We want a life-size reception android for company lobbies and trade fairs: a humanoid with see-through shells, so people can watch the works. It stays where we put it and doesn't walk. It should talk, look at whoever is speaking, blink, move its mouth, wave, point with single fingers and bow about 15 degrees. It must face someone standing 90 degrees to either side, see and hear visitors 1 to 2 m away, and raise an arm from hanging to straight out in 1.5 s. It'll hand over badges and leaflets, so 300 g in a hand. We'd build 30 a year ourselves and look after them, ten hours a day indoors.

Figure height is 1,700 mm. With whatever it stands on, keep it under 2.1 m tall, within 800 x 800 mm of floor (arms down) and below 90 kg. Most lobbies won't let us drill the floor, yet a shove at the shoulders with a fifth of its weight mustn't tip it. Visitors will grab its hands, and that mustn't wreck a finger. It runs from a normal 230 V socket on our usual IEC lead, on a 1000 W supply. Staff need an emergency stop on the figure and another on their counter, up to 4 m away. After a stop nothing heavy may drop on anyone. Our technician must reach the electrics with the figure standing.

Aim for 40,000 euros each in parts and shop work. We have a general prototype shop with machining, welding, printing, moulding and electronics benches, and the usual outside firms for sheet metal, castings, plastics, gears, springs, heat treatment, coating and circuit boards. Motors and controls can come from catalogues.

The designer's answer:

**What the lobby asks of the machine**

Three cases size most of it: an arm held straight out with 300 g in the hand, a full bow with both arms forward, and a shove at the shoulders. I budget 1.5 kg for an upper arm, 1 kg for a forearm, 0.5 kg for a hand, 3 kg for the head and 9 kg for the chest, and 75 kg for the whole machine with its plinth.

The gestures need 44 driven axes: three in the waist, seven in each arm, one for each of ten digits, three in the neck and 14 in the face. Waist and neck share the turn: 45 + 60 = 105 degrees to either side.

**Standing without floor bolts**

The shoulder axes lie 1,488 mm above the floor. A shove of a fifth of the weight therefore needs the tipping edge 0.2 x 1,488 = 298 mm from the centre of mass. Ballast doesn't help, because the test force grows with it. Doubling the 10 mm steel base plate would add 21 kg and break the 90 kg limit.

The plinth is 487 mm deep, so feet at its very edge would give only 244 / 1,488 = 0.16. Two 10 mm steel outriggers under it put the feet 580 mm apart sideways and 600 mm fore and aft. Sideways that leaves their centres 8 mm short of the 298. They have holes for anchors where a site allows drilling.

**Legs that carry and shells that show**

Clear plastic legs that carry the load would need thick walls and bonded seams. A single mast would stand in plain view between the legs. I put a 45 x 3 stainless tube in each leg and hang the shells on it.

The shove is 147 N, so each foot sees 147 x 1.328 / 2 = 98 N m. On a section modulus of 3,900 mm³ that is 25 MPa, or about 75 MPa beside a screw hole, well below the 304 steel's yield of about 200 MPa. Sole, tube and top plug are welded first and drilled afterwards in one jig, which takes out the welds' pull.

There are 49 clear shells in 41 shapes. At 5,000 euros a mould, tooling would add about 6,800 euros to each of the first 30 figures. Thermoforming has cheaper tools, but posts and ribs would have to be bonded on in full view. So the shells are printed in clear resin and polished, with 2.5 mm walls and their posts in one piece. Large areas are split to fit the printer. Opaque panels are painted PA12.

**A waist that bows and stays put**

In a 20 degree bow the upper body asks about 16 N m and the two loaded arms about 21 N m, 37 N m together. Stacked rotary drives would need a large braked unit for this and would fill the middle, where the cable must pass.

I use a universal joint with two screw actuators behind it. At full bow their lever is about 28 mm: 2 x 750 N x 0.028 m = 42 N m. Their screws lock themselves when power goes.

For the turn, a geared motor drives a 72-tooth wheel through an 18-tooth pinion. A 50 x 80 x 13 crossed roller bearing takes the tilting load in one ring and leaves room for a spindle with a 30 mm bore. The spindle is C45, turned and hobbed, with hardened teeth and a ground bearing seat. A nylon deck closes the pelvis 3.3 mm below the turning platform, to keep fingers out.

**Arms from bought joints**

An arm held out with 300 g asks 9.81 x (1.5 x 0.16 + 1 x 0.35 + 0.8 x 0.58) = 10.3 N m at the shoulder. Reaching 90 deg/s in 0.3 s adds about 2 N m. The shoulder modules are rated 15 N m and have brakes.

The elbow asks about 3.5 N m of its 6 N m. An idler bearing on its far side lets the joint carry the forearm from both sides. Designing our own reducers makes no sense at 30 figures a year.

The brackets between modules are milled from 6061 aluminium, mostly 6 mm thick, with one leg of the shoulder yoke at 8 mm. Each holds a pilot bore and screw circle square to the next, which folded sheet wouldn't do reliably.

**One gimbal for wrists and neck**

Two bus servos with push rods tilt each hand and the head. The same post, cranks, forks and brass block serve all three places, which saves a second design. At the wrist one servo gives 1.5 x 18 / 22 = 1.2 N m, and hand and load ask 0.8 x 9.81 x 0.09 = 0.7 N m. The neck's lever is 30 mm instead of 18, for the heavier head.

The posts are nylon on aluminium feet, so the screws into each module's output clamp metal, not nylon.

**Fingers that visitors will pull**

A motor for each joint means 28 finger drives instead of ten, all to be bought and wired. One screw actuator pulls each digit's root, and crossed stainless links bend the outer joints with it.

Pushed shut, a finger slides its link against a soft return spring at 6 to 9.5 N. Forced open, it draws the whole actuator forward against a second spring that starts at 46 N and ends at 85 N, below the drive's 130 N peak.

The bones are sintered PA12 with drilled or reamed pivots and steel pins. A 1.5 mm silicone glove covers them and takes an estimated 20 N of the drive at full curl.

**A face in one piece**

A seam at the jaw would show whenever it speaks, so one 3 mm silicone mask runs from brow to chin, buttoned to skull and jaw. Its cheeks ask an estimated 0.9 N m at full opening, far above a micro servo's 0.15 N m. The jaw therefore gets a bus servo, limited to 2 N m. Eight cords move brows and lips; five more micro servos move eyes and lids.

**Power, stops and moving cables**

Mains stays in the plinth, on a drawer that slides out at the front. At full rating the 24 V loads are: shoulders 320 W, upper-arm twist and elbow modules 160, waist 260, bus servos 105, computer 45, the rest about 100. That is 990 W before the losses in the converters.

The drawer's stop button and the desk button on its 5 m lead are in series on both channels of a safety relay. Its contactor breaks both poles of the figure's supply. Absolute position sensors avoid a homing run afterwards.

An 11 mm trunk cable climbs the right leg and passes through the waist spindle and the universal joint. The shoulder-lift module's lead runs along the swing axis, so the swing only twists it. Looms hang in loops at shoulder and upper arm.

**Building it and getting back in**

The plinth and legs come first, then the drawer, pelvis, leg shells, waist and chest frame. Each arm, from the bracket below its shoulder modules, is built on the bench and fitted as a unit. So is the head frame with its eyes; jaw, face and skull cap follow. Chest shells go on last. Most leg shells come off by one M3 screw.

**Check against the brief**

- Height: met, 1,700 mm for the figure and 1,860 mm overall, of 2,100 allowed.
- Floor space (800 x 800 mm): met, about 680 x 710 mm including the trunk cable, and about 750 x 750 mm once the feet are set wider and the cable is laid to suit them.
- Mass: not yet shown to stay below 90 kg. The budget is 75 kg; the plinth's steel as drawn may take it to about 82 kg, and the shove and the legs' stress up by a tenth with it. The changes below add about 2 kg: 0.8 for longer outriggers, 0.3 for a contactor and an estimated 0.9 for brakes, button and leads. That leaves 6 kg, too little to rest on estimates: the masses of all pieces must be added up before release, and the first figure weighed.
- Shove: missed at the worst pose. Sideways the ratio is 0.195 about the feet's centres and about 0.21 about their rims. A full lean moves the centre of mass by about 17 mm and takes even the rim value to about 0.20; an arm held out takes it lower. A full bow with both loaded arms forward moves it by about 50 mm, and then the front falls just short too. The outriggers must set the feet's centres at least 298 + 50 = 348 mm from the upright centre of mass on every side, about 750 mm overall. Test it then, and until then limit these poses or anchor it.
- Facing visitors and bowing: met, 105 and 20 degrees for the 90 and 15 asked.
- Arm raise: met by calculation, 90 / 90 + 0.3 = 1.3 s of the 1.5 s allowed.
- 300 g in the hand: met for joint torque; grip to be tested.
- Speech, blinking and gestures: each has its drive; the look of the face is to be tested.
- Seeing and hearing: the chest camera covers 1 to 2.5 m but turns only 45 degrees with the waist. Visitors further round are left to the eye cameras, whose focus must still be specified for 1 to 2 m, and that is to be tested, as is hearing in a noisy lobby.
- Grabbed hands: opening and closing are sprung, but sideways pulls are not. The slotted 6 mm nylon tongues in the finger joints must be worked out for these, then tested.
- 230 V and 1000 W: the inlet fits the IEC lead. The supply has no margin if everything runs at rating, and converter losses would take it slightly over; the real draw is to be measured. The motion controller must cap the drives' current to stay within 1000 W, which slows the figure when everything moves at once.
- Stops: partly missed. The counter has its button, but at 4 m the 5 m lead has nothing to spare: 4 m along the floor and about 1 m up. A detour needs a longer lead: 10 m covers a right-angled one to a counter behind the figure, at most 4 x 1.41 + 1 + 0.8 round the plinth = 7.4 m. The other button is on the plinth's face, 84 mm above the floor, not on the figure. A third, in series with these, must go on the fixed hips: at the back, away from the hanging hands, and with its own lead, as the trunk cable has no spare cores. There is only one contactor, and if it welds shut no button works. A second must go in series, both monitored by the safety relay.
- Nothing heavy drops: partly missed. Shoulders and waist hold, but forearms sink against shorted windings, and the head's servos have no brake. I accepted that to keep brakes out of the smaller modules, but the brief doesn't: the upper-arm twist and elbow modules need brakes. Their added length, weight and draw must be worked out, above all at the elbow, where the idler plate shuts the module in. The head sinks too: its 22 mm cranks on 30 mm levers let it nod 47 degrees at most, and its centre of mass, an estimated 60 mm above the gimbal and 25 mm before it, then sinks 60 x 0.32 + 25 x 0.73 = 37 mm from upright, and about 62 mm in a full bow with the head held back. Whether the buyer counts that as a drop must be asked; if so, the neck needs brakes or a balancing spring.
- Access to electrics: met, by the drawer in the plinth and by screwed covers over the boards in the chest.
- Ten hours a day: to be tested, above all cords, micro servos and the shoulder looms, which have only about 15 mm of estimated slack. First the looms' length must be worked out over the full swing and lift, and the servos' rated lives set against a year's gestures. Hands can also reach the hips, so the controller must keep them apart.
- 40,000 euros: not costed. Bought drives, the shared gimbal and printed shells without moulds serve it. Quotes and shop hours for 30 a year must still be added up, above all for printing and polishing 30 x 49 = 1,470 clear shells.

The model that follows has none of these changes yet. Its release waits for the wider-set feet, hip button, second contactor, arm brakes, the buyer's answer on the head and the sums still open above; the lead, the eye cameras' focus, the current cap and the limits that keep the hands off the hips can follow by delivery.

design.py (build123d, millimetres) builds the pieces and their assembly, and ends with product, the parts list, where each made piece names the folder of its shop programs. Its other words: bodies: what moves as one, the first standing still; joins: how the copies of a body hold; joints: a tree, each at 0 in the pose drawn; loops: pins that close a linkage; couples: gears, screws, belts and cables; springs: their two ends; cables: drawn only; order: each copy with the way it comes from, and how far; show: about six seconds of the product at work; slings: cloth or cord fast to two bodies; yearly: how many are made in a year; spec: the ratings, loads, sizes and flows of such a product; drives: what moves each axis; tools: tool points with their payload. Part 1 of 6:

FILE: design.py
"""Life-size reception humanoid with clear shells, on its base plate and plinth.

44 driven axes: waist 3, arms 2 x 7, digits 10, neck 3, face 14. The legs are a fixed stand.
The figure faces +y. Limb pieces are drawn for the right side, in the frame of their joint.
"""

import functools
import itertools
import math
from collections import namedtuple
from contextlib import contextmanager

from build123d import *


# ==================== Sizes ====================

# ---- Pose, in degrees
WAIST_POSE, NECK_POSE, HEAD_POSE = -14, -10, (-4, -3)
ArmPose = namedtuple("ArmPose", "swing lift twist elbow roll bend")
ARM_POSE = {1: ArmPose(0, 12, 0, 14, 20, 18), -1: ArmPose(0, 15, 0, 5, 8, 10)}

# ---- Fasteners and fits
PITCH = {2: 0.4, 2.5: 0.45, 3: 0.5, 4: 0.7, 5: 0.8, 6: 1, 8: 1.25, 10: 1.5}
CLEAR = {2: 2.4, 2.2: 2.6, 2.5: 2.9, 2.9: 3.4, 3: 3.4, 4: 4.5, 5: 5.5, 6: 6.6, 8: 9, 10: 11}
PILOT = {2.2: 1.7, 2.5: 2.1, 2.9: 2.3}  # for thread-forming screws in nylon
CAP_HEAD = {2.5: (4.5, 2), 3: (5.5, 2.5), 4: (7, 3), 5: (8.5, 4), 6: (10, 5)}  # ISO 4762: head, key
BUTTON_HEAD = {2.5: (4.7, 1.4, 1.5), 3: (5.7, 1.65, 2), 4: (7.6, 2.2, 2.5)}  # ISO 7380: head, height, key
PAN_HEAD = {2.2: (4.2, 1.8), 2.9: (5.5, 2.4)}
LEAD_IN, BLEND_R = 0.5, 10
SHUT_OFF = 5  # degrees that a step in a mould's parting leans from the pull
SLIP = 0.04  # play of a spigot in its H7 bore
WALL, SEAM = 2.5, 0.3  # shells; each keeps SEAM from the line between two of them
POST_D, POST_FLOOR, POST_BORE = 10, 4, 6.4  # screw posts inside the shells
PRINT_PLAY = 0.25  # a side, round what lies in a printed pocket
CLINCH_HOLE = 5.4  # for self-clinching nuts M4
INSERT_D, INSERT_LONG = 4, 6  # heat-set inserts M3
WASHER = (2.7, 6, 0.5)  # ISO 7089 M2.5

# ---- Materials and finishes
ALU, NYLON, RESIN, STEEL, STAINLESS = "aluminium 6061-T6", "PA12", "resin", "mild steel S235", "stainless steel 304"
ANODISED, GLOSS, DYED, FLESH = "black anodised", "#12161a paint", "black plastic", "#e7b29b paint"
BARE = "white plastic"  # nylon as sintered, under the gloves
SILICONE, TINTED = "silicone", "#e7b29b plastic"  # skins: platinum cure, Shore 00-30, 0.07 MPa at twice its length
WHITE_LEAD, GREY_LEAD, RED_LEAD, CORD = "#e8e8e0 plastic", "#a9a9ae plastic", "#c0281e plastic", "white braided cord"

# ---- Plinth and base plate. All heights count from the top of the base plate.
DECK, PLATE_T, FOOT_HIGH = 160, 10, 14
OUTRIGGER_T, OUTRIGGER_WIDE, FOOT_OUT, FOOT_BEYOND = 10, 40, 40, 130
PLATE_HALF, PLATE_BACK, PLATE_FRONT, PLATE_CORNER = 315, -195, 245, 95
PLINTH_HALF, PLINTH_BACK, PLINTH_FRONT, SHEET, BEND_R = 322, -222, 265, 2, 2
PLINTH_TOP, TRAY_UNDER = -PLATE_T, FOOT_HIGH + OUTRIGGER_T - DECK
TRAY_TOP, PANEL_Z = TRAY_UNDER + SHEET, -76
# The electrics ride on a drawer, which slides out at the front while the figure stands
DRAWER_HALF, DRAWER_END, DRAWER_LIP, RAIL_HIGH, RAIL_IN, RAIL_HALF, RAIL_Y = 228, -156, 20, 14, 212, 150, 90
DRAWER_UNDER, DRAWER_FACE = TRAY_TOP + RAIL_HIGH, PLINTH_FRONT + SHEET
DRAWER_TOP, WINDOW_TOP = DRAWER_UNDER + SHEET, -36
PILLAR_D, PILLAR_LONG = 25, PLINTH_TOP - SHEET - TRAY_TOP
PILLAR_X, PILLAR_MID, PILLAR_HALF = 250, 25, 170
PILLARS = [(s * PILLAR_X, PILLAR_MID + t * PILLAR_HALF) for s in (-1, 1) for t in (-1, 1)]
SPEAKER, SPEAKER_X, SPEAKER_Y, SPEAKER_SOCKETS = (78, 95, 160), 228, -20, (85, 55)
Unit = namedtuple("Unit", "size at screws")  # a boxed unit: its size, its place, and half the distance between its screws
SUPPLY = Unit((127, 247, 63), (-140, 0), 75)
COMPUTER = Unit((150, 105, 52), (130, -85), 35)
SAFETY_RELAY = Unit((45, 99, 80), (0, 80), 35)
CONTACTOR = Unit((45, 58, 60), (90, 100), 20)
FUSE_BLOCK = Unit((44, 60, 45), (-10, -60), 18)
INLET_X, STOP_X, REMOTE_X, RESET_X, SOCKET_X, GROMMET_X, PANEL_HOLE = -190, -68, -25, 18, 205, 160, 22.5
STOP_BOX, STOP_BOX_AT, STOP_LEAD, STOP_LEAD_Z, STOP_GLAND = (68, 68, 52), (-150, 400), 5, 18, (15, 14)
INLET_CUT, INLET_SCREWS = (27.5, 47.5), 40  # IEC 60320 C14 inlet with switch and fuse
PLATE_HOLES = [(12 - 8 * k, 22 + s * (68 + 24 * k)) for k in range(3) for s in (1, -1)]  # M4, between the feet
CORNER_HOLES = [(s * 195, PILLAR_MID + t * 160) for s in (1, -1) for t in (1, -1)]  # M4
DRAWER_EARTH, TRAY_EARTH, PLATE_EARTH = (-203, 170, DRAWER_TOP), (-290, 100, TRAY_TOP), (*PLATE_HOLES[0], PLINTH_TOP - SHEET)
# Air comes in through the floor behind the drawer and leaves through its face
VENT_WIDE, FLOOR_VENTS, FLOOR_VENT_ENDS = 6, range(-200, 201, 25), (-200, -160)
FACE_VENTS, FACE_VENT_ENDS = (-140, -120, -100, 50, 70, 90, 110, 130), (-102, -48)

# ---- Legs: a fixed stand of two columns
LEG_X, COLUMN_D, COLUMN_WALL = 73, 45, 3
SOLE_PLATE, SOLE_T = (29, -50, 100), 10  # half width, heel, toe
SOLE_SCREWS = [(x, y) for x in (-18, 18) for y in (-36, 84)]
PELVIS_UNDER, PLUG_FLANGE, PLUG_DEEP, PLUG_SPIGOT, PLUG_DOWEL, PLUG_CIRCLE = 938, 16, 8, 38, 8, 28
COLUMN_TOP, PLUG_DOWEL_HOLE = PELVIS_UNDER - PLUG_FLANGE, round(PLUG_DOWEL - 0.02, 2)
SHOE_TOP, ANKLE_SEAM, CALF_SEAM, KNEE_LOW, KNEE_HIGH, THIGH_SEAM, HIP_LOW, HIP_SEAM, PELVIS_RIM = 92, 232, 344, 416, 555, 630, 725, 840, 978
KNEE_LINE = (572, 9)  # a shallow seam round the thigh above the knee: its height at the column, and its rise to the front in degrees
SIDE_SEAM, SHIN_SEAM, DIAMOND, SADDLE_D = 12, -4, 17, 14
# The height and the side of the screw that holds each shell to its column
LEG_SCREWS = {"heel": (48, -90), "toe": (72, 90), "ankle back": (198, -90), "ankle front": (162, 90), "calf back": (288, -90), "calf front": (288, 90),
              "shin back": (388, -90), "shin front": (380, 90), "knee back": (485, -90), "knee front": (485, 90), "lower thigh back": (592, -90), "lower thigh front": (592, 90),
              "thigh back": (654, -90), "thigh front": (678, 90), "seat": (765, -90), "buttock": (880, -90),
              "lower hip": (780, 0), "upper hip": (862, 0), "groin": (785, 90), "belly": (895, 90)}
# An upright rib, between these heights, and a level one, over this angle, brace each post and bear on the column
LEG_RIBS = {"ankle back": (100, 216), "ankle front": (100, 216), "calf back": (238, 338), "calf front": (238, 338), "shin back": (350, 403), "shin front": (350, 403),
            "knee back": (424, 548), "knee front": (424, 548), "lower thigh back": (561, 612), "lower thigh front": (561, 612), "thigh back": (636, 700), "thigh front": (636, 719),
            "seat": (730, 796), "buttock": (846, 918), "lower hip": (731, 834), "upper hip": (846, 884), "groin": (731, 834), "belly": (846, 918)}
RIB_ANGLE = 60
SHOE = ((-4, -45, 45, -70, 192, 2.7, 85), (14, -45, 45, -70, 192, 2.7, 85), (30, -44, 44, -69, 183, 2.6, 70), (44, -43, 43, -67, 152, 2.5, 45),
        (58, -42, 42, -64, 104, 2.4, 18), (76, -41, 41, -58, 64, 2.3, 2), (98, -41, 41, -52, 50, 2.2, 0))
SHOE_RIBS = (12, 34, 58)
SHIN = ((84, -34, 34, -41, 38, 2.2, 0), (150, -39, 39, -44, 40, 2.2, 0), (232, -47, 47, -55, 46, 2.2, -2), (300, -54, 54, -66, 50, 2.2, -5), (344, -56, 56, -69, 52, 2.2, -5),
        (416, -50, 50, -60, 55, 2.3, 0), (480, -52, 52, -54, 62, 2.4, 2), (562, -56, 56, -56, 68, 2.4, 4))
THIGH = ((548, -55, 56, -56, 67, 2.4, 4), (630, -58, 76, -62, 77, 2.3, 6), (700, -60, 89, -71, 90, 2.3, 8), (770, -62, 97, -79, 98, 2.4, 9), (800, -64, 98, -84, 101, 2.4, 9),
         (816, -78, 97, -97, 103, 2.4, 9), (850, -106, 93, -110, 107, 2.5, 9), (900, -126, 83, -108, 110, 2.6, 9), (940, -140, 74, -100, 110, 2.7, 9), (986, -150, 63, -90, 106, 2.7, 9))
# Outlines of the panels on the back of the hips, as (x from the column, z)
SACRUM_EDGE = [(-LEG_X - 5, 806), (13, 806), (-17, 850, 60), (-21, 990), (-LEG_X - 5, 990)]
BUTTOCK_EDGE = [(13, 806), (50, 824, 50), (69, 868, 60), (56, 990), (-21, 990), (-17, 850, 60)]
SEAT_EDGE = [(-LEG_X - 5, 806), (-LEG_X - 5, 664), (-42, 664, 10), (-6, 707, 70), (56, 730, 60), (87, 756, 40), (88, 812, 80), (68, 868), (50, 824, 50), (13, 806)]
# On the flank their seam is cut from the side, as (y, z), so that neither shell ends in a feather edge
FLANK_EDGE = [(0, 720), (-76, 720), (-42, 762, 50), (-46, 806, 40), (-71, 842, 60), (-80, 867), (-74, 886, 60), (-66, 927, 150), (-40, 992), (0, 992)]
SEAT_FRONT, FLANK_IN = -12, 48
KNEE_EDGE = [(-90, KNEE_LOW), (-51, KNEE_LOW, 10), (-14, 437, 10), (4, 471, 60), (-4, KNEE_HIGH), (-90, KNEE_HIGH)]
KNEE_SHELL_BACK = -48  # under the panel the clear shell ends in a land
HIP_WINDOW = (SIDE_SEAM, 918, 40, 64)
SACRUM_SEATS, HIP_SEAT_Y, PELVIS_BACK, BELT_SEAM = (26, 948), -6, -62, 962
TRUNK_D, TRUNK_AT, TRUNK_OUT = 11, (31, -14), 184
TRUNK_TIES = (220, 406, 616)

# ---- Pelvis and waist turn
PELVIS_T, PELVIS_HALF, CLAMP_T = 20, 104, 4
PELVIS_TOP = PELVIS_UNDER + PELVIS_T
RING_BORE, RING_D, RING_WIDE, OUTER_CIRCLE, INNER_CIRCLE, SPINDLE_BORE = 50, 80, 13, 90, 40, 30  # crossed roller ring RB5013
RING_SEAT, RING_PROUD = RING_BORE - 0.02, 0.2  # g5; each ring stands proud of its seat, so that its clamp bears on it
MODULE, WHEEL_TEETH, PINION_TEETH, BACKLASH = 1.5, 72, 18, 0.1
GEAR_LOW, GEAR_HIGH, PINION_LOW = 968, 980, 959
MOTOR_Y, MOTOR_FACE, MOTOR_D, MOTOR_LONG, MOTOR_SHAFT = MODULE * (WHEEL_TEETH + PINION_TEETH) / 2, 957, 42, 105, 10
MOTOR_FLANGE, MOTOR_FLANGE_T, MOTOR_CIRCLE = 48, 6, 54
PLATFORM_UNDER, PLATFORM_TOP, PLATFORM_PILOT = 984, 994, 40
# ---- Waist bend and lean: a universal joint and two screw actuators
WAIST_Z, CROSS_HALF, CROSS_T, COLLAR, TRUNNION_D, TRUNNION_DEEP = 1075, 22, 24, 2, 8, 9
CHEEK_T, CHEEK_R, CHEEK_HALF, CHEEK_PITCH = 12, 17, 28, 16
CHEEK_LONG, CHEEK_IN = WAIST_Z - PLATFORM_TOP, CROSS_HALF + COLLAR
STRUT_X, STRUT_Y, STRUT_LOW, STRUT_LONG, LUG_T = 78, -46, 1012, 232, 10
STRUT_STROKE, STRUT_BALL_HALF = [-32, 33], 7  # bend and lean together ask -30.4 to 31.6
LARGE_BUSH, SMALL_BUSH, BUSH_DEEP = 25, 16, 4.5  # the holes that cables pass
CLIP_SCREW, CLIP_X, CLIP_Z, CLIP_T, WAIST_CABLE = 32, 54, 1174, 1.2, 7
TRUNK_SCREW, TRUNK_X, TRUNK_Z = 8, 22, 1250  # the clip that carries the trunk in the chest
WAIST_DRIVER = Unit((30, 84, 104), (0, -68), 32)

# ---- Chest
FLOOR_UNDER, FRAME_T, PLATE_6, SHEET_3 = WAIST_Z + CHEEK_LONG, 10, 6, 3
SIDE_IN, SIDE_BACK, SIDE_FRONT, FRAME_BACK, FRAME_FRONT, BEAM_TOP = 94, -60, 46, -62, 52, 1380
SHOULDER_X, SHOULDER_Z, NECK_Y = 174, 1328, -8
CHEST = ((1122, -110, 110, -96, 88, 3.2, 0), (1144, -114, 114, -99, 93, 3.2, 0), (1190, -124, 124, -105, 104, 3.2, 0), (1240, -134, 134, -111, 116, 3.3, 0), (1300, -138, 138, -113, 117, 3.2, 0),
         (1350, -140, 140, -108, 100, 3.1, -4), (1380, -134, 134, -99, 80, 2.8, -8), (1398, -108, 108, -89, 62, 2.5, -10), (1412, -76, 76, -79, 46, 2.4, -12),
         (1426, -57, 57, -68, 34, 2.4, -14), (1438, -52, 52, -63, 30, 2.4, -14))
CHEST_LOW, CHEST_SEAM, CHEST_TOP, HEM_FROM, HEM_LOW = 1152, 1266, 1428, 60, (112, 1130)  # the hem dips at the sides
SPINE_EDGE = [(43, 1100), (43, 1335, 200), (53, 1400, 40), (40, 1450)]
ARM_HOLE, NECK_HOLE = [(-42, 1340, 54), (-12, 1280, 44), (8, 1336, 54)], (0, -2, 100, 112)
# Over the shoulder the arm hole meets the wall at a shallow angle: there its edge is cut back to a land, seen from above as (x, y) and from behind as (x, z)
ARM_LAND = [(93, -104), (118, 0, 100), (121, 34), (150, 100), (150, -104)], [(90, 1346), (115, 1308), (150, 1308), (150, 1420), (90, 1420)]
VENTS = [(57 + 13 * i, 1282 + 17 * k + 8.5 * (i % 2)) for i in range(3) for k in range(5 - i % 2)]
VENT_D, DRIVER_SIZE, DRIVER_T, DRIVER_TILT, DRIVER_PITCH = 10, 54, 18, 30, 19
CONTROLLER = Unit((84, 96, 24), (0, 1243), 36)
CONVERTER = Unit((62, 88, 26), (0, 1250), 30)
CAMERA = Unit((34, 40, 44), (0, 1322), 12)
BOARD, BOARD_Z, BOARD_T, BOARD_LIFT = (76, 136), 1264, 1.6, 8
# The board's terminals, by the side and the height of each
TERMINALS = {"trunk": (1, 4), "right arm": (1, 42), "waist": (1, -38), "left arm": (-1, 42), "controller": (-1, 4), "converter": (-1, -38)}
LUG_PITCH = 7  # the trunk's two ring lugs lie so far above and below its place
BOARD_HOLES = [(x, y) for x in (-33, 33) for y in (-63, -17, 63)]

# ---- Bought joint modules, each with motor, reducer, output bearing and encoders round a hollow shaft
Module = namedtuple("Module", "d long circle screw count pilot out out_circle out_screw out_count spigot bore socket")
LARGE = Module(66, 54, 59, 3, 6, 52, 48, 40, 4, 6, 25, 14, 10)
MEDIUM = Module(50, 44, 43, 3, 4, 36, 32, 24, 3, 4, 14, 8, 10)
SMALL = Module(40, 40, 34.5, 2.5, 4, 28, 25, 18, 3, 4, 12, 10, 8)  # the bus plug, 8 x 5, passes its bore
CLOCKING_HOLE, SOCKET_T = 2.5, 5
OUTPUT = 9  # from a module's mounting face to its output face
# A shoulder module's lead: 3 x 0.75 mm2, brake and two shielded encoder lines, loose in a braided sleeve so that it twists. Its plug passes the hollow shaft
HYBRID_LEAD, HYBRID_BEND, HYBRID_PLUG, HYBRID_NOSE = 7.5, 25, (13, 14), (11, 6)

# ---- Arms. Each link's frame has its origin on the joint; z runs up the hanging arm and x outward.
UPPER_ARM, FOREARM, TWIST_Z, ROLL_Z = 254, 235, -117, -84
YOKE_T, LIFT_Y, ELBOW_X, ROOT_R = 8, 26, 17, 4
IDLER_X, IDLER_T, IDLER_PITCH, ELBOW_HALF, ELBOW_SOCKET = -29, 8, 16, 20, -21
LOOM_D, LOOM_GLAND, LOOM_AT, LOOM_TIE = 8, 8, (-18, -23.5), -98  # the shoulder's loom is gripped at its driver and tied to the twist module
LOOM_BEND = 25  # below its tie the loom hangs in a loop that gives for the arm's twist
TWIST_LEAD, TWIST_LEAD_AT, TWIST_LEAD_TIE = 4, (-23, 16), -83  # the twist module's own lead is tied to its case, above the loop that flexes
ARM_DRIVER, ARM_DRIVER_Z, JUNCTION, JUNCTION_Z = (44, 34, 54), -176, (9, 58, 26), -62
FOREARM_WAY = -36  # the forearm's lead goes through its bracket here, clear of the elbow's closing edges
# The cap is drawn in at the armpit, where it swings past the chest's shells
CAP = ((-148, -37, 38, -39, 45, 2.8, 3), (-105, -37, 42, -43, 50, 3, 4), (-50, -34, 45, -45, 52, 3, 4), (0, -40, 45, -44, 52, 3, 4), (24, -35, 39, -41, 48, 2.8, 4),
       (38, -25, 29, -33, 38, 2.5, 3), (46, -13, 17, -20, 24, 2.2, 2), (49, -4, 8, -8, 12, 2, 2))
CAP_LOW, CAP_SEAM, CAP_WINDOW = -139, 6, (6, -52, 30, 62)
CAP_OPENING = [(-60, -70), (-20, -52, 20), (-12, 60), (-60, 60)]  # clears the yoke
CAP_FRONT_OPENING = [(-60, 0), (0, 0), (70, 14), (70, 60), (-60, 60)]
SEAM_STRAP, STRAP_PITCH = (26, 9, 6), 8  # a strap behind the seam ties two half shells together, by a small screw on either side
CAP_NOTCH = (30, -11, 9)  # its end, its back edge and its radius: the crown passes the lift module's plug and lead up to full lift
# The forearm covers, along the post: z runs toward the hand and x to the back of the hand
SLEEVE = ((0, -35, 37, -46, 46, 2.8, 0), (30, -35, 37, -46, 46, 2.9, 0), (75, -32, 34, -42, 42, 3.1, 0), (130, -27, 29, -38, 38, 3.2, 0))
SLEEVE_LOW, SLEEVE_HIGH, CUFF_LOW, CUFF_EDGE = 6, 121, 42, -8

# ---- The post that carries a gimbal and its two servos: the same at wrists and neck
GIMBAL_Z, FORK_LONG, FORK_BASE, FORK_HALF, FORK_T, FORK_PITCH = FOREARM + ROLL_Z - OUTPUT, 22, 5, 6, 4.5, 4.5
FORK_DOWEL_Y, FORK_DOWEL_IN, DOWEL_FLOAT = 10, 3.5, 0.4  # one dowel locates each fork; the other clocks it, in a slot that gives it so much room either way
POST_FOOT, FOOT_PITCH, FOOT_TOP, FOOT_WINDOW = (19, 18), (13, 12), 12.5, 25  # an aluminium foot, so that no screw clamps nylon to the drive
BLOCK_HALF, BLOCK_T, PIN_D, PIN_LONG = 8, 10, 3, 10
FORK_IN, PIN_TIGHT, PIN_RUNS = BLOCK_HALF + 0.2, PIN_D - 0.02, PIN_D + 0.03
POST_LONG, POST_SPINE, POST_RIB, POST_HEAD = GIMBAL_Z - FORK_LONG, 5, (9.5, 15.5), 14
SERVO, SERVO_NOSE, SERVO_X, SERVO_FACE, SERVO_HOLES = (25, 45, 32), 10, -5, 15, (2, 27)
SERVO_Z, ROD_LONG = {1: 23, -1: 70}, {1: 118, -1: 73}
HORN_T, HORN_PITCH, CRANK, CRANK_T, BALL_BELOW, BALL_ABOVE = 4.5, 7, 22, 4, 5, 3.4
BUS_CORE = 1.8  # 0.75 mm2 with thin ETFE insulation, good for 12 A
CRANK_SWING = 58  # the gimbal's two ranges combine within an ellipse, which asks 57
ROD_Y = SERVO_FACE + HORN_T + CRANK_T + BALL_BELOW
WRIST_LEVER, NECK_LEVER, LEVER_T, LEVER_R, EYE_LONG, ROD_IN = 18, 30, 7, 6, 16, 9
# Two flanged steel bushes meet in each lever: ball, screw and nut are clamped on steel, and the nylon only bears the rod's force
LEVER_HOLE, LEVER_BUSH, LEVER_BORE, LEVER_FLANGE, LEVER_FLANGE_T = 6.95, 7.04, 3.1, 10, 1

# ---- Hands: z runs toward the fingertips, x to the back of the hand, -y to the thumb
HAND = ((FORK_LONG, -18, 21, -30, 30, 3.6, 0), (30, -19, 21, -31, 31, 3.4, 0), (42, -21, 20, -39, 35, 2.9, 0), (56, -23, 18, -47, 39, 2.8, 0), (72, -22, 17, -51, 41, 2.9, 0),
        (88, -16, 16, -46, 42, 3.2, 0), (103, -10, 15, -42, 42, 3.8, 0), (111, -8, 13, -39, 35, 3.6, 0), (117, -4, 9, -29, 23, 3, 0), (120, 0, 5, -16, 10, 2.4, 0))
GLOVE, GLOVE_PLAY, PALM_END, THUMB_ROOT = 1.5, 0.1, 104, (12, 26)
PULLER, PULLER_BACK, PULLER_ROD, STROKE, CURL = (10, 11, 37), -74, 4.8, 10, 85
PALM_SPLIT, TONGUE, STRAP_Z, STRAP_WIDE = -PULLER[0] / 2 - PRINT_PLAY, 6, 23, 4.8
# A crossed coupler inside each bone turns the next joint with the one before; the actuator pulls the first by a link
FINGER_PIN, PIN_GRIPS, PIN_TURNS, FINGER_CRANK, DRIVE_X, DRIVE_LINK = 2, 1.92, 2.03, 4.2, 2.6, 23
STRIP_T, STRIP_WIDE, STRIP_EYE, STRIP_WAY = 1.5, 2.4, 1.9, (5.3, 1)
# A digit gives way in both directions, so that a handshake or a knock never reaches its screw drive
# Pushed shut, its link slides back on the rod's pin against the return spring, which otherwise keeps that pin at the slot's end with 6 to 9.5 N.
# Forced open, it draws the whole actuator forward against the overload spring, from 46 N to 85 N when the heels meet; the drive bears 130 N.
# Until then that spring holds the actuator on the pocket's rear wall, so the pocket's length is no fit. The glove asks about 20 N at full curl.
Spring = namedtuple("Spring", "wire outer coils free fitted")
OVERLOAD_SPRING, RETURN_SPRING = Spring(1.25, 9.5, 6.5, 25, 18.2), Spring(0.6, 6.6, 10, 24, 14.2)
LINK_SLOT, LINK_HALF, LINK_TAIL, LINK_EAR = (2.2, 6.5), 2.3, 2.5, 3.2
COUPLERS = {"Long finger root": "Long coupler", "Short finger root": "Short coupler", "Finger middle": "Tip coupler"}
KNUCKLE_R, SPIGOT, NECK_LONG, SPIGOT_END = 8.3, 11, 10, 17
Bone = namedtuple("Bone", "long r0 r1")
BONES = {"Long finger root": Bone(40, 8.3, 7.4), "Short finger root": Bone(32, 8.3, 7.4), "Finger middle": Bone(25, 7.4, 6.7),
         "Fingertip": Bone(16, 6.7, 5.8), "Thumb tip": Bone(23, 7.4, 6.8)}
LONG_FINGER, SHORT_FINGER = ("Long finger root", "Finger middle", "Fingertip"), ("Short finger root", "Finger middle", "Fingertip")
Digit = namedtuple("Digit", "y z fan roll curl layer bones")  # curl: as drawn; layer: the x of its actuator
DIGITS = {"index": Digit(-30, 106, 8.5, 0, 0, 0, LONG_FINGER), "middle": Digit(-10, 110, 3, 0, 0, 0, LONG_FINGER), "ring": Digit(10, 107, -3, 0, 0, 0, LONG_FINGER),
          "little": Digit(30, 101, -8.5, 0, 0, 0, SHORT_FINGER), "thumb": Digit(-52, 80, 55, -40, 22, 2 * PALM_SPLIT, ("Short finger root", "Thumb tip"))}
HAND_BOARD, HAND_BOARD_Z, LEADS_Z, PLUG_LIP = (4.5, 30, 18), 52, 40, 31

# ---- Head, from the centre of the neck's gimbal
HEAD = ((-63, -20, 20, -20, 88, 2.2, 5), (-57, -36, 36, -30, 99, 2.1, 5), (-42, -51, 51, -40, 102, 2.1, 5), (-17, -62, 62, -50, 103, 2.1, 5), (10, -68, 68, -62, 103, 2.3, 5),
        (35, -72, 72, -75, 103, 2.6, 5), (60, -75, 75, -87, 103, 2.8, 5), (85, -78, 78, -93, 106, 2.6, 5), (110, -77, 77, -92, 104, 2.4, 5), (135, -69, 69, -81, 93, 2.2, 5),
        (155, -53, 53, -61, 72, 2.1, 5), (168, -33, 33, -35, 46, 2, 5), (174, -13, 13, -11, 21, 2, 5), (175, -5, 5, -1, 11, 2, 5))
SKIN, MOUTH_Z, SKIN_BACK = 3, -17, 5
FACE_LEVELS = [3.5 * k for k in (0, 0.5, *range(1, 58))]  # the face's sections above its underside, closer where the chin turns under
MOUTH_HALF, MOUTH_SLIT, MOUTH_END = 22, 1.5, 3  # the slit between the lips ends in round holes, so that it doesn't tear on
# The relief of the face: (x, z, half width, half height, how far it stands out); those off the middle come in pairs
RELIEF = ((0, 54, 7, 16, 7), (0, 34, 8, 14, 13), (0, 21, 9, 8, 14), (12, 16, 6, 6, 7), (0, -11, 20, 6, 6), (0, -23, 17, 6, 6), (0, -50, 19, 10, 4),
          (30, 81, 22, 7, 3), (32, 60, 15, 12, 3.5), (42, 32, 17, 16, 4))
HAIRLINE = [(140, 134), (52, 122, 30), (30, 86), (12, 70)]
CAP_SEAM_Y, CAP_VEE, GROOVE = 19, [(12, 100), (14, 118), (36, 168)], (1, 0.7)  # the seams of the skull cap, their width and depth
CAP_RIM = [(-22, 72, 20), (-52, 102, 20), (-130, 102)]
JAWLINE = [(SKIN_BACK, 5), (28, MOUTH_Z), (76, -66)]
NAPE_LOW, EAR_AT, EAR_FLARE, EAR_PEG, PEG_BORE, PEG_FLOOR = 34, (79, 2, 40), 28, (16, 36), 7.4, 3.5
EAR = ((-31, -2, 2, -2, 6, 2, 2), (-26, -3, 3, -7, 10, 2.4, 2), (-10, -4, 4, -13, 16, 3, 2), (10, -4, 4, -17, 17, 3, 0), (24, -3, 3, -13, 11, 2.6, -1), (30, -2, 2, -6, 3, 2, -1))
HEAD_DECK, HEAD_HALF, BULKHEAD, BULKHEAD_TOP, REAR_WALL = (FORK_LONG, 28), 52, (24, 30), 124, (-50, -44)
EYE_X, EYE_Y, EYE_Z, EYE_D, EYE_FLAT, LENS_D, EYE_SLIT = 31.5, 85, 60, 26, 11.5, 8, (27, 11)
LID_IN, LID_OUT, LID_EDGE, LID_BACK, LID_OPENING = 13.6, 15.4, 22, 135, 16
MICRO, MICRO_NOSE, MICRO_BELOW, MICRO_TABS, HORN_FACE, HORN = (12, 23, 23), 5.5, 16, (8, -20), 12, 13
MICRO_STEP = (-9, 3)  # behind its gear tower the servo's top is lower
BEAM_HALF, LID_WALL, BANK_WALL, WALL_T, CRADLE_T = 3, 25, 22, 4.5, 3.3
PAN_AT, PAN_LEVER, LINK_Z, TILT_AT, TILT_LEVER, LID_AT, LID_LEVER = (12, -30), 17, -6, (-70, 35), 22, (-38, 33), 19
LINKS, LINK_T, LINK_PLAY = {"Pan link": 19.5, "Lid link": 32, "Tilt link": 70}, 1.6, 0.2
PAN_SWING, TILT_SWING = (-49, 38), (-36, 37)  # of the horns, for the eyes' whole pan and tilt
PIVOT_D, PIVOT_RUNS, PIVOT_THREAD, PIVOT_HEAD = 3.47, 3.5, 5.5, (5.5, 1.5)  # shoulder screws 3.5 h9
# Holes for pivots, dowels and bushes in nylon are drawn as printed; a drill or a reamer then trues each to this size, in a jig
DOWEL_PILOT = 2.92
TRUED = {PIN_GRIPS: 1.95, PIN_TURNS: 2.05, PIVOT_RUNS: 3.53, DOWEL_PILOT: 2.97, LEVER_HOLE: 7}
# The jaw sits on the horn of a bus servo: the cheeks ask 0.9 N m at full opening, and draw it shut again
JAW_AT, JAW_IN, JAW_ARM, JAW_HUB, JAW_FLOOR = (22, 6), 55, 3, 11, 25
# The jaw from the side: deep where its arms join it, and cut back under the chin to clear the neck's post with the head bowed and the mouth open
JAW_OUTLINE = [(31, MOUTH_Z - 1), (58, -42, 20), (78, -47, 20), (102, -62), (140, -62), (140, MOUTH_Z - 1)]
BANK_Y, DRUM_D, SPLINE_D, SPLINE_TOP = -16, 12, 4.8, 10
# Moulded studs button the skin to skull and jaw, at (x, z) on either side
STUDS, STUD_D, STUD_BARB = {"skull": ((8, 116), (24, 18)), "jaw": ((13, -34),)}, 4, 0.6
FACE_BOARD, FACE_BOARD_Z, LEAD_WINDOW, MIC_D = (60, 36, 8), 50, 74, 56
# Each cord is tied round a bush with two flanges, which hold it upright on the rails of a flat track in the skull. A moulded lug of the skin fills the bush,
# and its root bears on the outer flange. The slot is open at its near end, where the bush goes in; an eye beyond its far end guides the cord
LUG_D, BUSH_NECK, BUSH_FLANGE, FLANGE_T, BUSH_TAIL = 6, 8, 12, 1, 3
RAIL_T, TRACK_DEEP, TRACK_WIDE, TRACK_OPEN, CORD_EYE = 2, 4, 18, 16, (10, 2.4, 1.2)
# For each pair of cords: the height of its servo, its hole in the bulkhead, the guides on its way, its lug, and the far end of its slot
LIP_GUIDE = (43, 54, 10)  # leads the lip's cord under the eyes' servos
Cord = namedtuple("Cord", "z hole guides lug end")
CORDS = {"upper lip": Cord(40, (41, 39), [LIP_GUIDE], (11, -5), (12, 5)), "mouth corner": Cord(55, (45, 52), [], (29, -6), (34, 2)),
         "outer brow": Cord(70, (46, 84), [], (43, 90), (44, 100)), "inner brow": Cord(85, (28, 120), [], (20, 92), (21, 102))}

# ==================== Modelling ====================

X, Y, Z = Vector(1, 0, 0), Vector(0, 1, 0), Vector(0, 0, 1)
ADD, CUT, KEEP = Mode.ADD, Mode.SUBTRACT, Mode.INTERSECT
SIDES, PIECES = {1: "right", -1: "left"}, {}


def made(name, material, finish, **more):
    """Enters a piece of the shop's own making in the parts list."""
    PIECES[name] = {"folder": name.lower().replace(" ", "_"), "material": material, "finish": finish, **more}
    return functools.cache


def bought(name, sold_as, grams, finish=DYED, **more):
    """Enters a bought unit, or one part of it, in the parts list."""
    PIECES[name] = {"bought": sold_as, "grams": grams, "finish": finish, **more}
    return functools.cache


def spot(at, way, x=None):
    """A place on a face: its z looks out of the face, as the head of a screw there does."""
    return Plane(at, x_dir=x, z_dir=way).location


def circle_of(count, d, z, way=Z, start=0):
    turns = [math.radians(start + 360 * k / count) for k in range(count)]
    return [spot((d / 2 * math.cos(t), d / 2 * math.sin(t), z), way) for t in turns]


def sunk(spots, depth):
    return [s * Pos(0, 0, -depth) for s in spots]


def within(frame, spots):
    return [frame * s for s in spots]


def threads(spots, d, depth):
    """The tapped holes of a bought unit, for the parts list."""
    return [{"male": False, "d": d, "pitch": PITCH[d], "from": tuple(a.position), "to": tuple(b.position)} for a, b in zip(spots, sunk(spots, depth))]


def on_plane(axis, at, u, v):
    """Sketch coordinates are (y, z) across X, (x, z) across Y and (x, y) across Z."""
    return Vector(at, u, v) if axis.X else Vector(u, at, v) if axis.Y else Vector(u, v, at)


def facing(axis, edges):
    face = Face(Wire(edges))
    return face if face.normal_at().dot(axis) > 0 else -face


def joined(arcs):
    """Edges through a ring of corners, each three points of an arc or one point three times."""
    edges = []
    for (a, b, c), (following, _, _) in zip(arcs, arcs[1:] + arcs[:1]):
        edges += [Edge.make_three_point_arc(a, b, c)] if (a - c).length > 1e-6 else []
        edges += [Edge.make_line(c, following)] if (c - following).length > 1e-6 else []
    return edges


def sketch(axis, at, corners):
    """A polygon across an axis; a corner is (u, v), or (u, v, radius) if it is rounded."""
    points, arcs = [on_plane(axis, at, *c[:2]) for c in corners], []
    for k, (point, corner) in enumerate(zip(points, corners)):
        a, b = (points[k - 1] - point).normalized(), (points[(k + 1) % len(points)] - point).normalized()
        radius, half = corner[2] if len(corner) > 2 else 0, math.acos(a.dot(b)) / 2
        leg = radius / math.tan(half)
        arcs.append((point + a * leg, point + (a + b).normalized() * (radius / math.sin(half) - radius), point + b * leg))
    return facing(axis, joined(arcs))


def oblong(axis, at, u0, u1, v0, v1, radius=0):
    return sketch(axis, at, [(u0, v0, radius), (u1, v0, radius), (u1, v1, radius), (u0, v1, radius)])


def both_sides(corners):
    """A polygon from its half at u > 0."""
    return [*corners, *((-c[0], *c[1:]) for c in reversed(corners))]


def lobes(axis, at, circles):
    """The outline of a band round circles (u, v, radius), which are listed anticlockwise."""
    normals, arcs = [], []
    for (u, v, r), (p, q, s) in zip(circles, circles[1:] + circles[:1]):
        normals.append(math.atan2(q - v, p - u) - math.acos((r - s) / math.hypot(p - u, q - v)))
    for k, (u, v, r) in enumerate(circles):
        start, sweep = normals[k - 1], (normals[k] - normals[k - 1]) % math.tau
        arcs.append(tuple(on_plane(axis, at, u + r * math.cos(t), v + r * math.sin(t)) for t in (start, start + sweep / 2, start + sweep)))
    return facing(axis, joined(arcs))


def disc(axis, at, d, u=0, v=0):
    return facing(axis, [Edge.make_circle(d / 2, Plane(on_plane(axis, at, u, v), z_dir=axis))])


def oval(axis, at, u, v, wide, high):
    across = on_plane(axis, 0, 1, 0) if wide > high else on_plane(axis, 0, 0, 1)
    return facing(axis, [Edge.make_ellipse(max(wide, high) / 2, min(wide, high) / 2, Plane(on_plane(axis, at, u, v), across, axis))])


def blended(*faces):
    """One outline round several flat shapes, with its inside corners rounded for the cutter."""
    outline = faces[0].fuse(*faces[1:]).clean().faces()[0].outer_wire().offset_2d(BLEND_R).offset_2d(-BLEND_R)
    return facing(faces[0].normal_at(), outline.edges())


def half_section(corners):
    """The sketch (radius, z) of a round piece, to be revolved about Z."""
    return sketch(Y, 0, corners)


def box(x0, x1, y0, y1, z0, z1):
    (x0, x1), (y0, y1), (z0, z1) = sorted((x0, x1)), sorted((y0, y1)), sorted((z0, z1))
    return Solid.make_box(x1 - x0, y1 - y0, z1 - z0, Plane((x0, y0, z0)))


def rod(a, b, d):
    a, b = Vector(a), Vector(b)
    return Solid.make_cylinder(d / 2, (b - a).length, Plane(a, z_dir=b - a))


def ball(d, at=(0, 0, 0)):
    return Solid.make_sphere(d / 2, Plane(at))


def prism(face, length):
    return Solid.extrude(face, face.normal_at() * length)


def sink(spots, corners):
    """Cuts a round hollow with this (radius, z) outline at each spot."""
    tool = Solid.revolve(half_section([(0, corners[0][1]), *corners, *([(0, corners[-1][1])] if corners[-1][0] else [])]), 360, Axis.Z)
    add([tool.moved(s) for s in spots], mode=CUT)


def holes(spots, d, depth):
    sink(spots, [(d / 2, 0), (d / 2, -depth)])


def bores(spots, d, depth):
    """Seats with a lead-in chamfer."""
    sink(spots, [(d / 2 + LEAD_IN, 0), (d / 2, -LEAD_IN), (d / 2, -depth)])


def tapped(spots, d, depth):
    """Blind threads: the tap drill goes three pitches deeper and leaves its point."""
    core, floor = (d - PITCH[d]) / 2, depth + 3 * PITCH[d]
    sink(spots, [(d / 2, 0), (d / 2, -depth), (core, -depth), (core, -floor), (0, -floor - core * math.tan(math.radians(31)))])


def counterbored(spots, d, depth):
    head = CAP_HEAD[d][0] / 2 + 0.75
    sink(spots, [(head, 0), (head, -d - 0.5), (CLEAR[d] / 2, -d - 0.5), (CLEAR[d] / 2, -depth)])


def countersunk(spots, d, depth):
    sink(spots, [(1.12 * d, 0), (CLEAR[d] / 2, CLEAR[d] / 2 - 1.12 * d), (CLEAR[d] / 2, -depth)])


def mirrored(part):
    with BuildPart() as other:
        add(mirror(part, about=Plane.YZ, mode=Mode.PRIVATE))
    return other.part


# ---- Sculpted bodies. A row is (z, x0, x1, y0, y1, fullness, y of the widest line); fullness 2 is an ellipse.


def stations(rows):
    """The length along the outline at which each row lies."""
    out = [0]
    for a, b in zip(rows, rows[1:]):
        out.append(out[-1] + math.hypot(b[0] - a[0], max(abs(v - u) for u, v in zip(a[1:5], b[1:5]))))
    return out


def between(rows, at, s):
    """The row at s, on curves through the rows at the stations "at" that never overshoot them."""
    rates = [[(v - u) / (q - p) for u, v in zip(a, b)] for a, b, p, q in zip(rows, rows[1:], at, at[1:])]
    slopes = [rates[0], *([2 * p * q / (p + q) if p * q > 0 else 0 for p, q in zip(a, b)] for a, b in zip(rates, rates[1:])), rates[-1]]
    k = min(max(sum(p <= s for p in at) - 1, 0), len(rows) - 2)
    h = at[k + 1] - at[k]
    t = (s - at[k]) / h
    return [(1 + 2 * t) * (1 - t) ** 2 * a + t * (1 - t) ** 2 * h * p + t * t * (3 - 2 * t) * b + t * t * (t - 1) * h * q
            for a, b, p, q in zip(rows[k], rows[k + 1], slopes[k], slopes[k + 1])]


def row_at(rows, z):
    at = stations(rows)
    low, high = 0, at[-1]
    for _ in range(30):
        middle = (low + high) / 2
        low, high = (middle, high) if between(rows, at, middle)[0] < z else (low, middle)
    return [z, *between(rows, at, low)[1:]]


def inset(rows, wall):
    """Rows that lie one wall inside the given ones; those that would close up are left out."""
    out = []
    for k, row in enumerate(rows):
        a, b = rows[max(k - 1, 0)], rows[min(k + 1, len(rows) - 1)]
        edges = [row[i] + wall * math.hypot(1, (b[i] - a[i]) / (b[0] - a[0])) * (1 if i % 2 else -1) for i in range(1, 5)]
        if edges[1] - edges[0] > 4 and edges[2] + 2 < row[6] < edges[3] - 2:
            out.append((row[0], *edges, *row[5:]))
    return out


def rim_point(row, angle):
    z, x0, x1, y0, y1, full, widest = row
    c, s = math.cos(math.radians(angle)), math.sin(math.radians(angle))
    reach = (abs(c) ** full + abs(s) ** full) ** (-1 / full)
    return Vector((x0 + x1) / 2 + (x1 - x0) / 2 * reach * c, widest + (y1 - widest if s > 0 else widest - y0) * reach * s, z)


def closed_curve(points):
    return Wire([Edge.make_spline(points, periodic=True, parameters=list(range(len(points) + 1)))])


def section(row, count=20):
    return closed_curve([rim_point(row, 117 + 360 * k / count) for k in range(count)])


@functools.cache
def body(rows, wall=0, count=20):
    """A smooth solid through the rows, or with a wall the room inside it."""
    at = stations(rows)
    even = [between(rows, at, at[-1] * k / (count - 1)) for k in range(count)]
    return Solid.make_loft([section(row) for row in inset(even, wall)])


def post(seat, d=POST_D):
    """A screw post, from its seat on the frame out into the shell."""
    return Solid.make_cylinder(d / 2, 150).moved(seat)


def post_holes(seats, d=3):
    sink(seats, [(POST_BORE / 2, 160), (POST_BORE / 2, POST_FLOOR), (CLEAR[d] / 2, POST_FLOOR), (CLEAR[d] / 2, -1)])


def panel(rows, region, posts, count=20):
    """The part of a sculpted body's wall that lies in the region, with its posts left standing inside."""
    add(body(rows, 0, count))
    add(region, mode=KEEP)
    add(body(rows, WALL, count).cut(*posts), mode=CUT)


def inside(face):
    """A panel's outline, drawn in by its share of the seam."""
    small = Face(face.outer_wire().offset_2d(-SEAM))
    return small if small.normal_at().dot(face.normal_at()) > 0 else -small


def outside(face):
    large = Face(face.outer_wire().offset_2d(SEAM))
    return large if large.normal_at().dot(face.normal_at()) > 0 else -large


# ==================== Pieces ====================

# ---- Standard parts


def hexagon(z, flats):
    return sketch(Z, z, [(flats / math.sqrt(3) * math.cos(k * math.pi / 3), flats / math.sqrt(3) * math.sin(k * math.pi / 3)) for k in range(6)])


def shank(d, length):
    return [(0, -length), (0.38 * d, -length), (d / 2, 0.12 * d - length)]


def make_cap_screw(d, length):
    head, key = CAP_HEAD[d]
    with BuildPart() as screw:
        revolve(half_section([*shank(d, length), (d / 2, 0), (head / 2, 0), (head / 2, 0.9 * d), (0.45 * head, d), (0, d)]), Axis.Z)
        extrude(hexagon(0.45 * d, key), amount=d, mode=CUT)
    return screw.part


def make_button_screw(d, length):
    head, high, key = BUTTON_HEAD[d]
    with BuildPart() as screw:
        revolve(half_section([*shank(d, length), (d / 2, 0), (head / 2, 0), (head / 2, 0.15 * high), (0.42 * head, 0.55 * high), (0.23 * head, high), (0, high)]), Axis.Z)
        extrude(hexagon(0.4 * high, key), amount=d, mode=CUT)
    return screw.part


def make_countersunk_screw(d, length):
    with BuildPart() as screw:
        revolve(half_section([*shank(d, length), (d / 2, -0.62 * d), (1.12 * d, 0), (0, 0)]), Axis.Z)
        extrude(hexagon(-0.44 * d, 0.6 * d), amount=d, mode=CUT)
    return screw.part


def make_tapping_screw(d, length):
    head, high = PAN_HEAD[d]
    with BuildPart() as screw:
        revolve(half_section([(0, -length), (0.1 * d, -length), (d / 2, 0.8 * d - length), (d / 2, 0), (head / 2, 0), (head / 2, 0.58 * high), (0.33 * head, high), (0, high)]), Axis.Z)
        add([box(-u, u, -v, v, 0.46 * high, high) for u, v in ((0.25 * head, 0.3), (0.3, 0.25 * head))], mode=CUT)
    return screw.part


def make_set_screw(d, length):
    with BuildPart() as screw:
        revolve(half_section([*shank(d, length), (d / 2, 0), (0, 0)]), Axis.Z)
        extrude(hexagon(-d / 2, d / 2), amount=d, mode=CUT)
    return screw.part


def make_threaded_rod(d, length):
    with BuildPart() as stud:
        extrude(disc(Z, -length, d), amount=length)
    return stud.part


def make_dowel(d, length):
    with BuildPart() as dowel:
        extrude(disc(Z, 0, d), amount=length)
        chamfer(dowel.edges().filter_by(GeomType.CIRCLE), 0.1 * d)
    return dowel.part


def make_nut(d, high):
    with BuildPart() as nut:
        extrude(hexagon(0, CAP_HEAD[d][0]), amount=high)
        Hole(d / 2)
    return nut.part


def make_lock_nut(d, high, overall):
    with BuildPart() as nut:
        extrude(hexagon(0, CAP_HEAD[d][0]), amount=high)
        revolve(half_section([(0, high), (0.78 * d, high), (0.7 * d, overall), (0, overall)]), Axis.Z)
        Hole(d / 2)
    return nut.part


def make_clinch_nut():
    with BuildPart() as nut:
        revolve(half_section([(2, -0.9), (CLINCH_HOLE / 2, -0.9), (CLINCH_HOLE / 2, 0), (3.95, 0), (3.95, 2), (2, 2)]), Axis.Z)
    return nut.part


def make_insert():
    with BuildPart() as insert:
        extrude(disc(Z, -INSERT_LONG, INSERT_D), amount=INSERT_LONG)
        Hole(1.5)
    return insert.part


def make_ring(inner, outer, wide):
    with BuildPart() as ring:
        extrude(disc(Z, 0, outer), amount=wide)
        Hole(inner / 2)
    return ring.part


def bearing(name, sold_as, bore, outer, wide, grams=(), **more):
    """Enters a bearing's two rings, and gives their sizes."""
    race = round(bore + 0.32 * (outer - bore), 1)
    for k, ring in enumerate(("inner", "outer")):
        PIECES[f"{name} {ring} ring"] = {"bought": sold_as, **({"grams": grams[k]} if grams else {}), **more}
    return {"inner": (bore, race, wide), "outer": (race + 0.4, outer, wide)}


# ---- Plinth and base plate


def unit_screws(unit):
    return [spot((0, y, 0), -Z) for y in (-unit.screws, unit.screws)]


def boxed_unit(unit, slots=5):
    """A bought unit in a case, with cooling slots on top and two M4 threads below."""
    wide, long, high = unit.size
    with BuildPart() as case:
        extrude(oblong(Z, 0, -wide / 2, wide / 2, -long / 2, long / 2, 3), amount=high)
        with Locations((0, 0, high)), GridLocations(1, long / (slots + 2), 1, slots):
            Box(0.7 * wide, 3, 3, mode=CUT)
        holes(unit_screws(unit), 4, 8)
    return case.part


@bought("Power supply", "enclosed power supply 230 V to 24 V 1000 W, 42 A and 84 A for 5 s, with fan, overload and thermal cut-out", 2100, "aluminium", threads=threads(unit_screws(SUPPLY), 4, 8))
def make_power_supply():
    return boxed_unit(SUPPLY, 12)


@bought("Computer", "fanless host computer 24 V 45 W with Gigabit Ethernet and USB audio", 1100, threads=threads(unit_screws(COMPUTER), 4, 8))
def make_computer():
    return boxed_unit(COMPUTER, 9)


@bought("Safety relay", "two-channel safety relay 24 V 2 W with manual reset", 250, "yellow plastic", threads=threads(unit_screws(SAFETY_RELAY), 4, 8))
def make_safety_relay():
    return boxed_unit(SAFETY_RELAY)


@bought("Contactor", "two-pole DC contactor 63 A with 24 V coil", 300, "grey plastic", threads=threads(unit_screws(CONTACTOR), 4, 8))
def make_contactor():
    return boxed_unit(CONTACTOR, 3)


@bought("Fuse block", "fuse terminal block 24 V with a slow 40 A, a 4 A and a 1 A fuse", 90, "grey plastic", threads=threads(unit_screws(FUSE_BLOCK), 4, 8))
def make_fuse_block():
    return boxed_unit(FUSE_BLOCK, 2)


INLET_EARS = [spot((x, 0, 3), Z) for x in (-INLET_SCREWS / 2, INLET_SCREWS / 2)]


@bought("Mains inlet", "IEC 60320 C14 inlet 250 V 10 A with switch and 10 A fuse", 45)
def make_mains_inlet():
    wide, high = (v / 2 - 0.2 for v in INLET_CUT)
    with BuildPart() as inlet:
        extrude(oblong(Z, 0, -25, 25, -28, 28, 5), amount=3)
        extrude(oblong(Z, -30, -wide, wide, -high, high, 2), amount=30)
        extrude(sketch(Z, -14, both_sides([(12, -20, 2), (12, -9), (7, -4)])), amount=17, mode=CUT)
        extrude(oblong(Z, 3, -9, 9, 8, 20, 1), amount=3)
        holes(INLET_EARS, CLEAR[3], 3)
    return inlet.part

def panel_part(head, high, deep):
    """A 22 mm panel fitting: its head outside the sheet, its M22 barrel inside."""
    with BuildPart() as fitting:
        revolve(half_section([(0, -deep), (10, -deep), (10, -12), (11, -12), (11, 0), (14.5, 0), (14.5, 5), (9, 5), (9, high - 9), (head / 2, high - 9), (head / 2, high, 4), (0, high)]), Axis.Z)
    return fitting.part


BARREL = [{"male": True, "d": 22, "pitch": 1, "from": (0, 0, 0), "to": (0, 0, -12)}]


@bought("Stop button", "latching emergency stop button 22 mm, two break contacts 24 V 3 A", 60, "red plastic", threads=BARREL)
def make_stop_button():
    return panel_part(40, 26, 42)


@bought("Stop box", "desk box for one 22 mm stop button, with cable gland and 5 m four-core lead", 260, "yellow plastic",
        threads=[{"male": False, "d": 22, "pitch": 1, "from": (0, 0, STOP_BOX[2]), "to": (0, 0, STOP_BOX[2] - 12)}])
def make_stop_box():
    wide, long, high = STOP_BOX
    with BuildPart() as case:
        extrude(oblong(Z, 0, -wide / 2, wide / 2, -long / 2, long / 2, 6), amount=high)
        extrude(disc(X, wide / 2, STOP_GLAND[0], 0, STOP_LEAD_Z), amount=STOP_GLAND[1])
        holes([Pos(0, 0, high)], 22, high - 6)
        holes([spot((wide / 2 + STOP_GLAND[1], 0, STOP_LEAD_Z), X)], STOP_LEAD, wide / 2 + STOP_GLAND[1])
    return case.part


@bought("Stop socket", "keyed four-pole socket and screw-locked plug 22 mm, 24 V 4 A", 35, threads=BARREL)
def make_stop_socket():
    return panel_part(20, 26, 22)


@bought("Reset button", "push button 22 mm, one make contact 24 V 3 A", 30, "blue plastic", threads=BARREL)
def make_reset_button():
    return panel_part(20, 15, 36)


@bought("Trunk socket", "keyed circular socket and plug 22 mm, 2 x 45 A and 8 shielded Ethernet poles", 70, threads=BARREL)
def make_trunk_socket():
    return panel_part(24, 30, 22)


@bought("Panel nut", "ring nut M22 x 1", 5, threads=[{"male": False, "d": 22, "pitch": 1, "from": (0, 0, 0), "to": (0, 0, 5)}])
def make_panel_nut():
    with BuildPart() as nut:
        extrude(hexagon(0, 27), amount=5)
        Hole(11)
    return nut.part


@bought("Grommet", "rubber grommet 12 mm for 2 mm sheet, with cord grip for 4 mm cable", 1, "black rubber", material="rubber")
def make_grommet():
    with BuildPart() as grommet:
        revolve(half_section([(2.1, 2), (8, 2), (8, 0), (6, 0), (6, -SHEET), (6.7, -SHEET), (6, -SHEET - 2), (2.1, -SHEET - 2)]), Axis.Z)
    return grommet.part


@bought("Earth lug", "ring lug M4 for the earth wires, with captive toothed lock washer", 1, "brass", material="brass C260")
def make_earth_lug():
    with BuildPart() as lug:
        extrude(lobes(Z, 0, [(0, 0, 4.5), (12, 0, 3)]), amount=1.2)
        extrude(oblong(Z, 0, 8, 15, -3, 3), amount=5)
        holes([Pos(0, 0, 1.2)], 4.3, 1.2)
    return lug.part


@bought("Machine foot", "machine foot 50 x 14 with M10 x 10 stud", 70, "black rubber", threads=[{"male": True, "d": 10, "pitch": 1.5, "from": (0, 0, 0), "to": (0, 0, -10)}])
def make_machine_foot():
    with BuildPart() as foot:
        revolve(half_section([*shank(10, 10), (5, 0), (20, 0), (25, FOOT_HIGH, 2), (0, FOOT_HIGH)]), Axis.Z)
    return foot.part


@bought("Speaker", "active speaker 5 V 5 W, 78 x 95 x 160", 850, "#1c1c20 plastic")
def make_speaker():
    wide, deep, high = SPEAKER
    with BuildPart() as speaker:
        extrude(oblong(Z, 0, -wide / 2, wide / 2, -deep / 2, deep / 2, 2), amount=high)
        sink([spot((0, deep / 2, 52), Y)], [(30, 0), (27, -2), (10, -10)])
        sink([spot((0, deep / 2, 120), Y)], [(15, 0), (9, -4)])
        holes([spot((0, -deep / 2, z), -Y) for z in SPEAKER_SOCKETS], 6, 3)
        with Locations((0, 0, high)), GridLocations(wide - 18, deep - 18, 2, 2):  # screw heads
            Cylinder(3.5, 2)
            Hole(1.2, 1.5)
    return speaker.part


def channel(axis, start, length, u0, u1, web, tips):
    """A sheet bent to a U between u0 and u1: its web at one height, the ends of its two legs at others."""
    way, outer = math.copysign(SHEET, tips[0] - web), BEND_R + SHEET
    extrude(sketch(axis, start, [(u0, tips[0]), (u0, web, outer), (u1, web, outer), (u1, tips[1]), (u1 - SHEET, tips[1]), (u1 - SHEET, web + way, BEND_R),
                                 (u0 + SHEET, web + way, BEND_R), (u0 + SHEET, tips[0])]), amount=length)


def vents(axis, at, places, ends):
    for x in places:
        extrude(lobes(axis, at, [(x, end, VENT_WIDE / 2) for end in ends]), amount=SHEET, mode=CUT)


def on_face(x):
    return spot((x, DRAWER_FACE, PANEL_Z), Y, -X)


def on_drawer(unit):
    return Pos(*unit.at, DRAWER_TOP)


def under_sheet(place):
    return spot(Vector(place) - Z * SHEET, -Z)


DRAWER_UNITS = {"Power supply": SUPPLY, "Computer": COMPUTER, "Safety relay": SAFETY_RELAY, "Contactor": CONTACTOR, "Fuse block": FUSE_BLOCK}
UNIT_SCREWS = [on_drawer(unit) * s * Pos(0, 0, SHEET) for unit in DRAWER_UNITS.values() for s in unit_screws(unit)]
DRAWER_SCREWS = [spot((s * 200, DRAWER_FACE, WINDOW_TOP + 10), Y) for s in SIDES]
RAIL_SCREWS = [spot((RAIL_IN + 10, s * (RAIL_HALF - 20), 0), -Z) for s in SIDES]
RAIL_FIXINGS = [Pos(0, RAIL_Y, TRAY_UNDER) * Rot(0, 0, turn) * s for turn in (0, 180) for s in RAIL_SCREWS]
PLATE_STUD = spot(PLATE_EARTH, -Z, -X)


@made("Plinth tray", "steel DC01", "white paint")
def make_plinth_tray():
    half = PLINTH_HALF - SHEET - 0.5
    with BuildPart() as tray:
        channel(X, -half, 2 * half, PLINTH_BACK, PLINTH_FRONT, TRAY_UNDER, [PLINTH_TOP - SHEET - BEND_R] * 2)
        extrude(oblong(Y, PLINTH_FRONT - SHEET, -DRAWER_HALF - 1, DRAWER_HALF + 1, DRAWER_UNDER - 4, WINDOW_TOP, 3), amount=SHEET, mode=CUT)
        holes([spot((*p, TRAY_TOP), Z) for p in PILLARS], CLEAR[10], SHEET)
        holes([under_sheet(TRAY_EARTH)], CLEAR[4], SHEET)
        holes(RAIL_FIXINGS, CLEAR[2.9], SHEET)
        holes(sunk(DRAWER_SCREWS, SHEET), CLINCH_HOLE, SHEET)
        vents(Z, TRAY_UNDER, FLOOR_VENTS, FLOOR_VENT_ENDS)
    return tray.part


@made("Plinth drawer", "steel DC01", "white paint")
def make_plinth_drawer():
    wide, high = (v / 2 for v in INLET_CUT)
    with BuildPart() as drawer:
        channel(X, -DRAWER_HALF, 2 * DRAWER_HALF, DRAWER_END, DRAWER_FACE, DRAWER_UNDER, [DRAWER_UNDER + DRAWER_LIP, WINDOW_TOP + 20])
        holes([*UNIT_SCREWS, *DRAWER_SCREWS, under_sheet(DRAWER_EARTH)], CLEAR[4], SHEET)
        holes([on_face(x) for x in (STOP_X, REMOTE_X, RESET_X, SOCKET_X)], PANEL_HOLE, SHEET)
        holes([on_face(GROMMET_X)], 12, SHEET)
        holes(within(on_face(INLET_X), sunk(INLET_EARS, 3)), CLEAR[3], SHEET)
        extrude(oblong(Y, PLINTH_FRONT, INLET_X - wide, INLET_X + wide, PANEL_Z - high, PANEL_Z + high, 1), amount=SHEET, mode=CUT)
        vents(Y, PLINTH_FRONT, FACE_VENTS, FACE_VENT_ENDS)
    return drawer.part


@made("Drawer rail", NYLON, DYED)
def make_drawer_rail():
    guide = DRAWER_HALF + 1
    with BuildPart() as rail:
        extrude(sketch(Y, -RAIL_HALF, [(RAIL_IN, 0), (guide + 4, 0), (guide + 4, RAIL_HIGH + 6), (guide + 1, RAIL_HIGH + 6), (guide, RAIL_HIGH), (RAIL_IN, RAIL_HIGH)]), amount=2 * RAIL_HALF)
        holes(RAIL_SCREWS, PILOT[2.9], 9)
    return rail.part


@made("Plinth hood", "steel DC01", "white paint")
def make_plinth_hood():
    with BuildPart() as hood:
        channel(Y, PLINTH_BACK, PLINTH_FRONT - PLINTH_BACK, -PLINTH_HALF, PLINTH_HALF, PLINTH_TOP, [TRAY_UNDER] * 2)
        holes([spot((*p, PLINTH_TOP), Z) for p in PILLARS], CLEAR[10], SHEET)
        holes([PLATE_STUD], CLEAR[4], SHEET)
    return hood.part


@made("Plinth pillar", ALU, "aluminium")
def make_plinth_pillar():
    with BuildPart() as pillar:
        extrude(disc(Z, 0, PILLAR_D), amount=PILLAR_LONG)
        chamfer(pillar.edges().filter_by(GeomType.CIRCLE), LEAD_IN)
        tapped([spot((0, 0, 0), -Z), spot((0, 0, PILLAR_LONG), Z)], 10, 21)
    return pillar.part


OUTRIGGER_SCREWS = [spot((0, s * PILLAR_HALF, -OUTRIGGER_T), -Z) for s in SIDES]
FEET = [spot((FOOT_OUT, s * (PILLAR_HALF + FOOT_BEYOND), -OUTRIGGER_T), -Z) for s in SIDES]


@made("Outrigger", STEEL, "white paint")
def make_outrigger():
    line = [(s.position.X, s.position.Y, OUTRIGGER_WIDE / 2) for s in (FEET[0], *OUTRIGGER_SCREWS, FEET[1])]
    with BuildPart() as bar:
        extrude(blended(*(lobes(Z, -OUTRIGGER_T, [a, b]) for a, b in zip(line, line[1:]))), amount=OUTRIGGER_T)
        countersunk(OUTRIGGER_SCREWS, 10, OUTRIGGER_T)
        holes(FEET, 10, OUTRIGGER_T)
        holes([Pos(0.7 * FOOT_OUT, s * (PILLAR_HALF + 0.7 * FOOT_BEYOND)) for s in SIDES], CLEAR[10], OUTRIGGER_T)  # for floor anchors, where the site allows them
    return bar.part
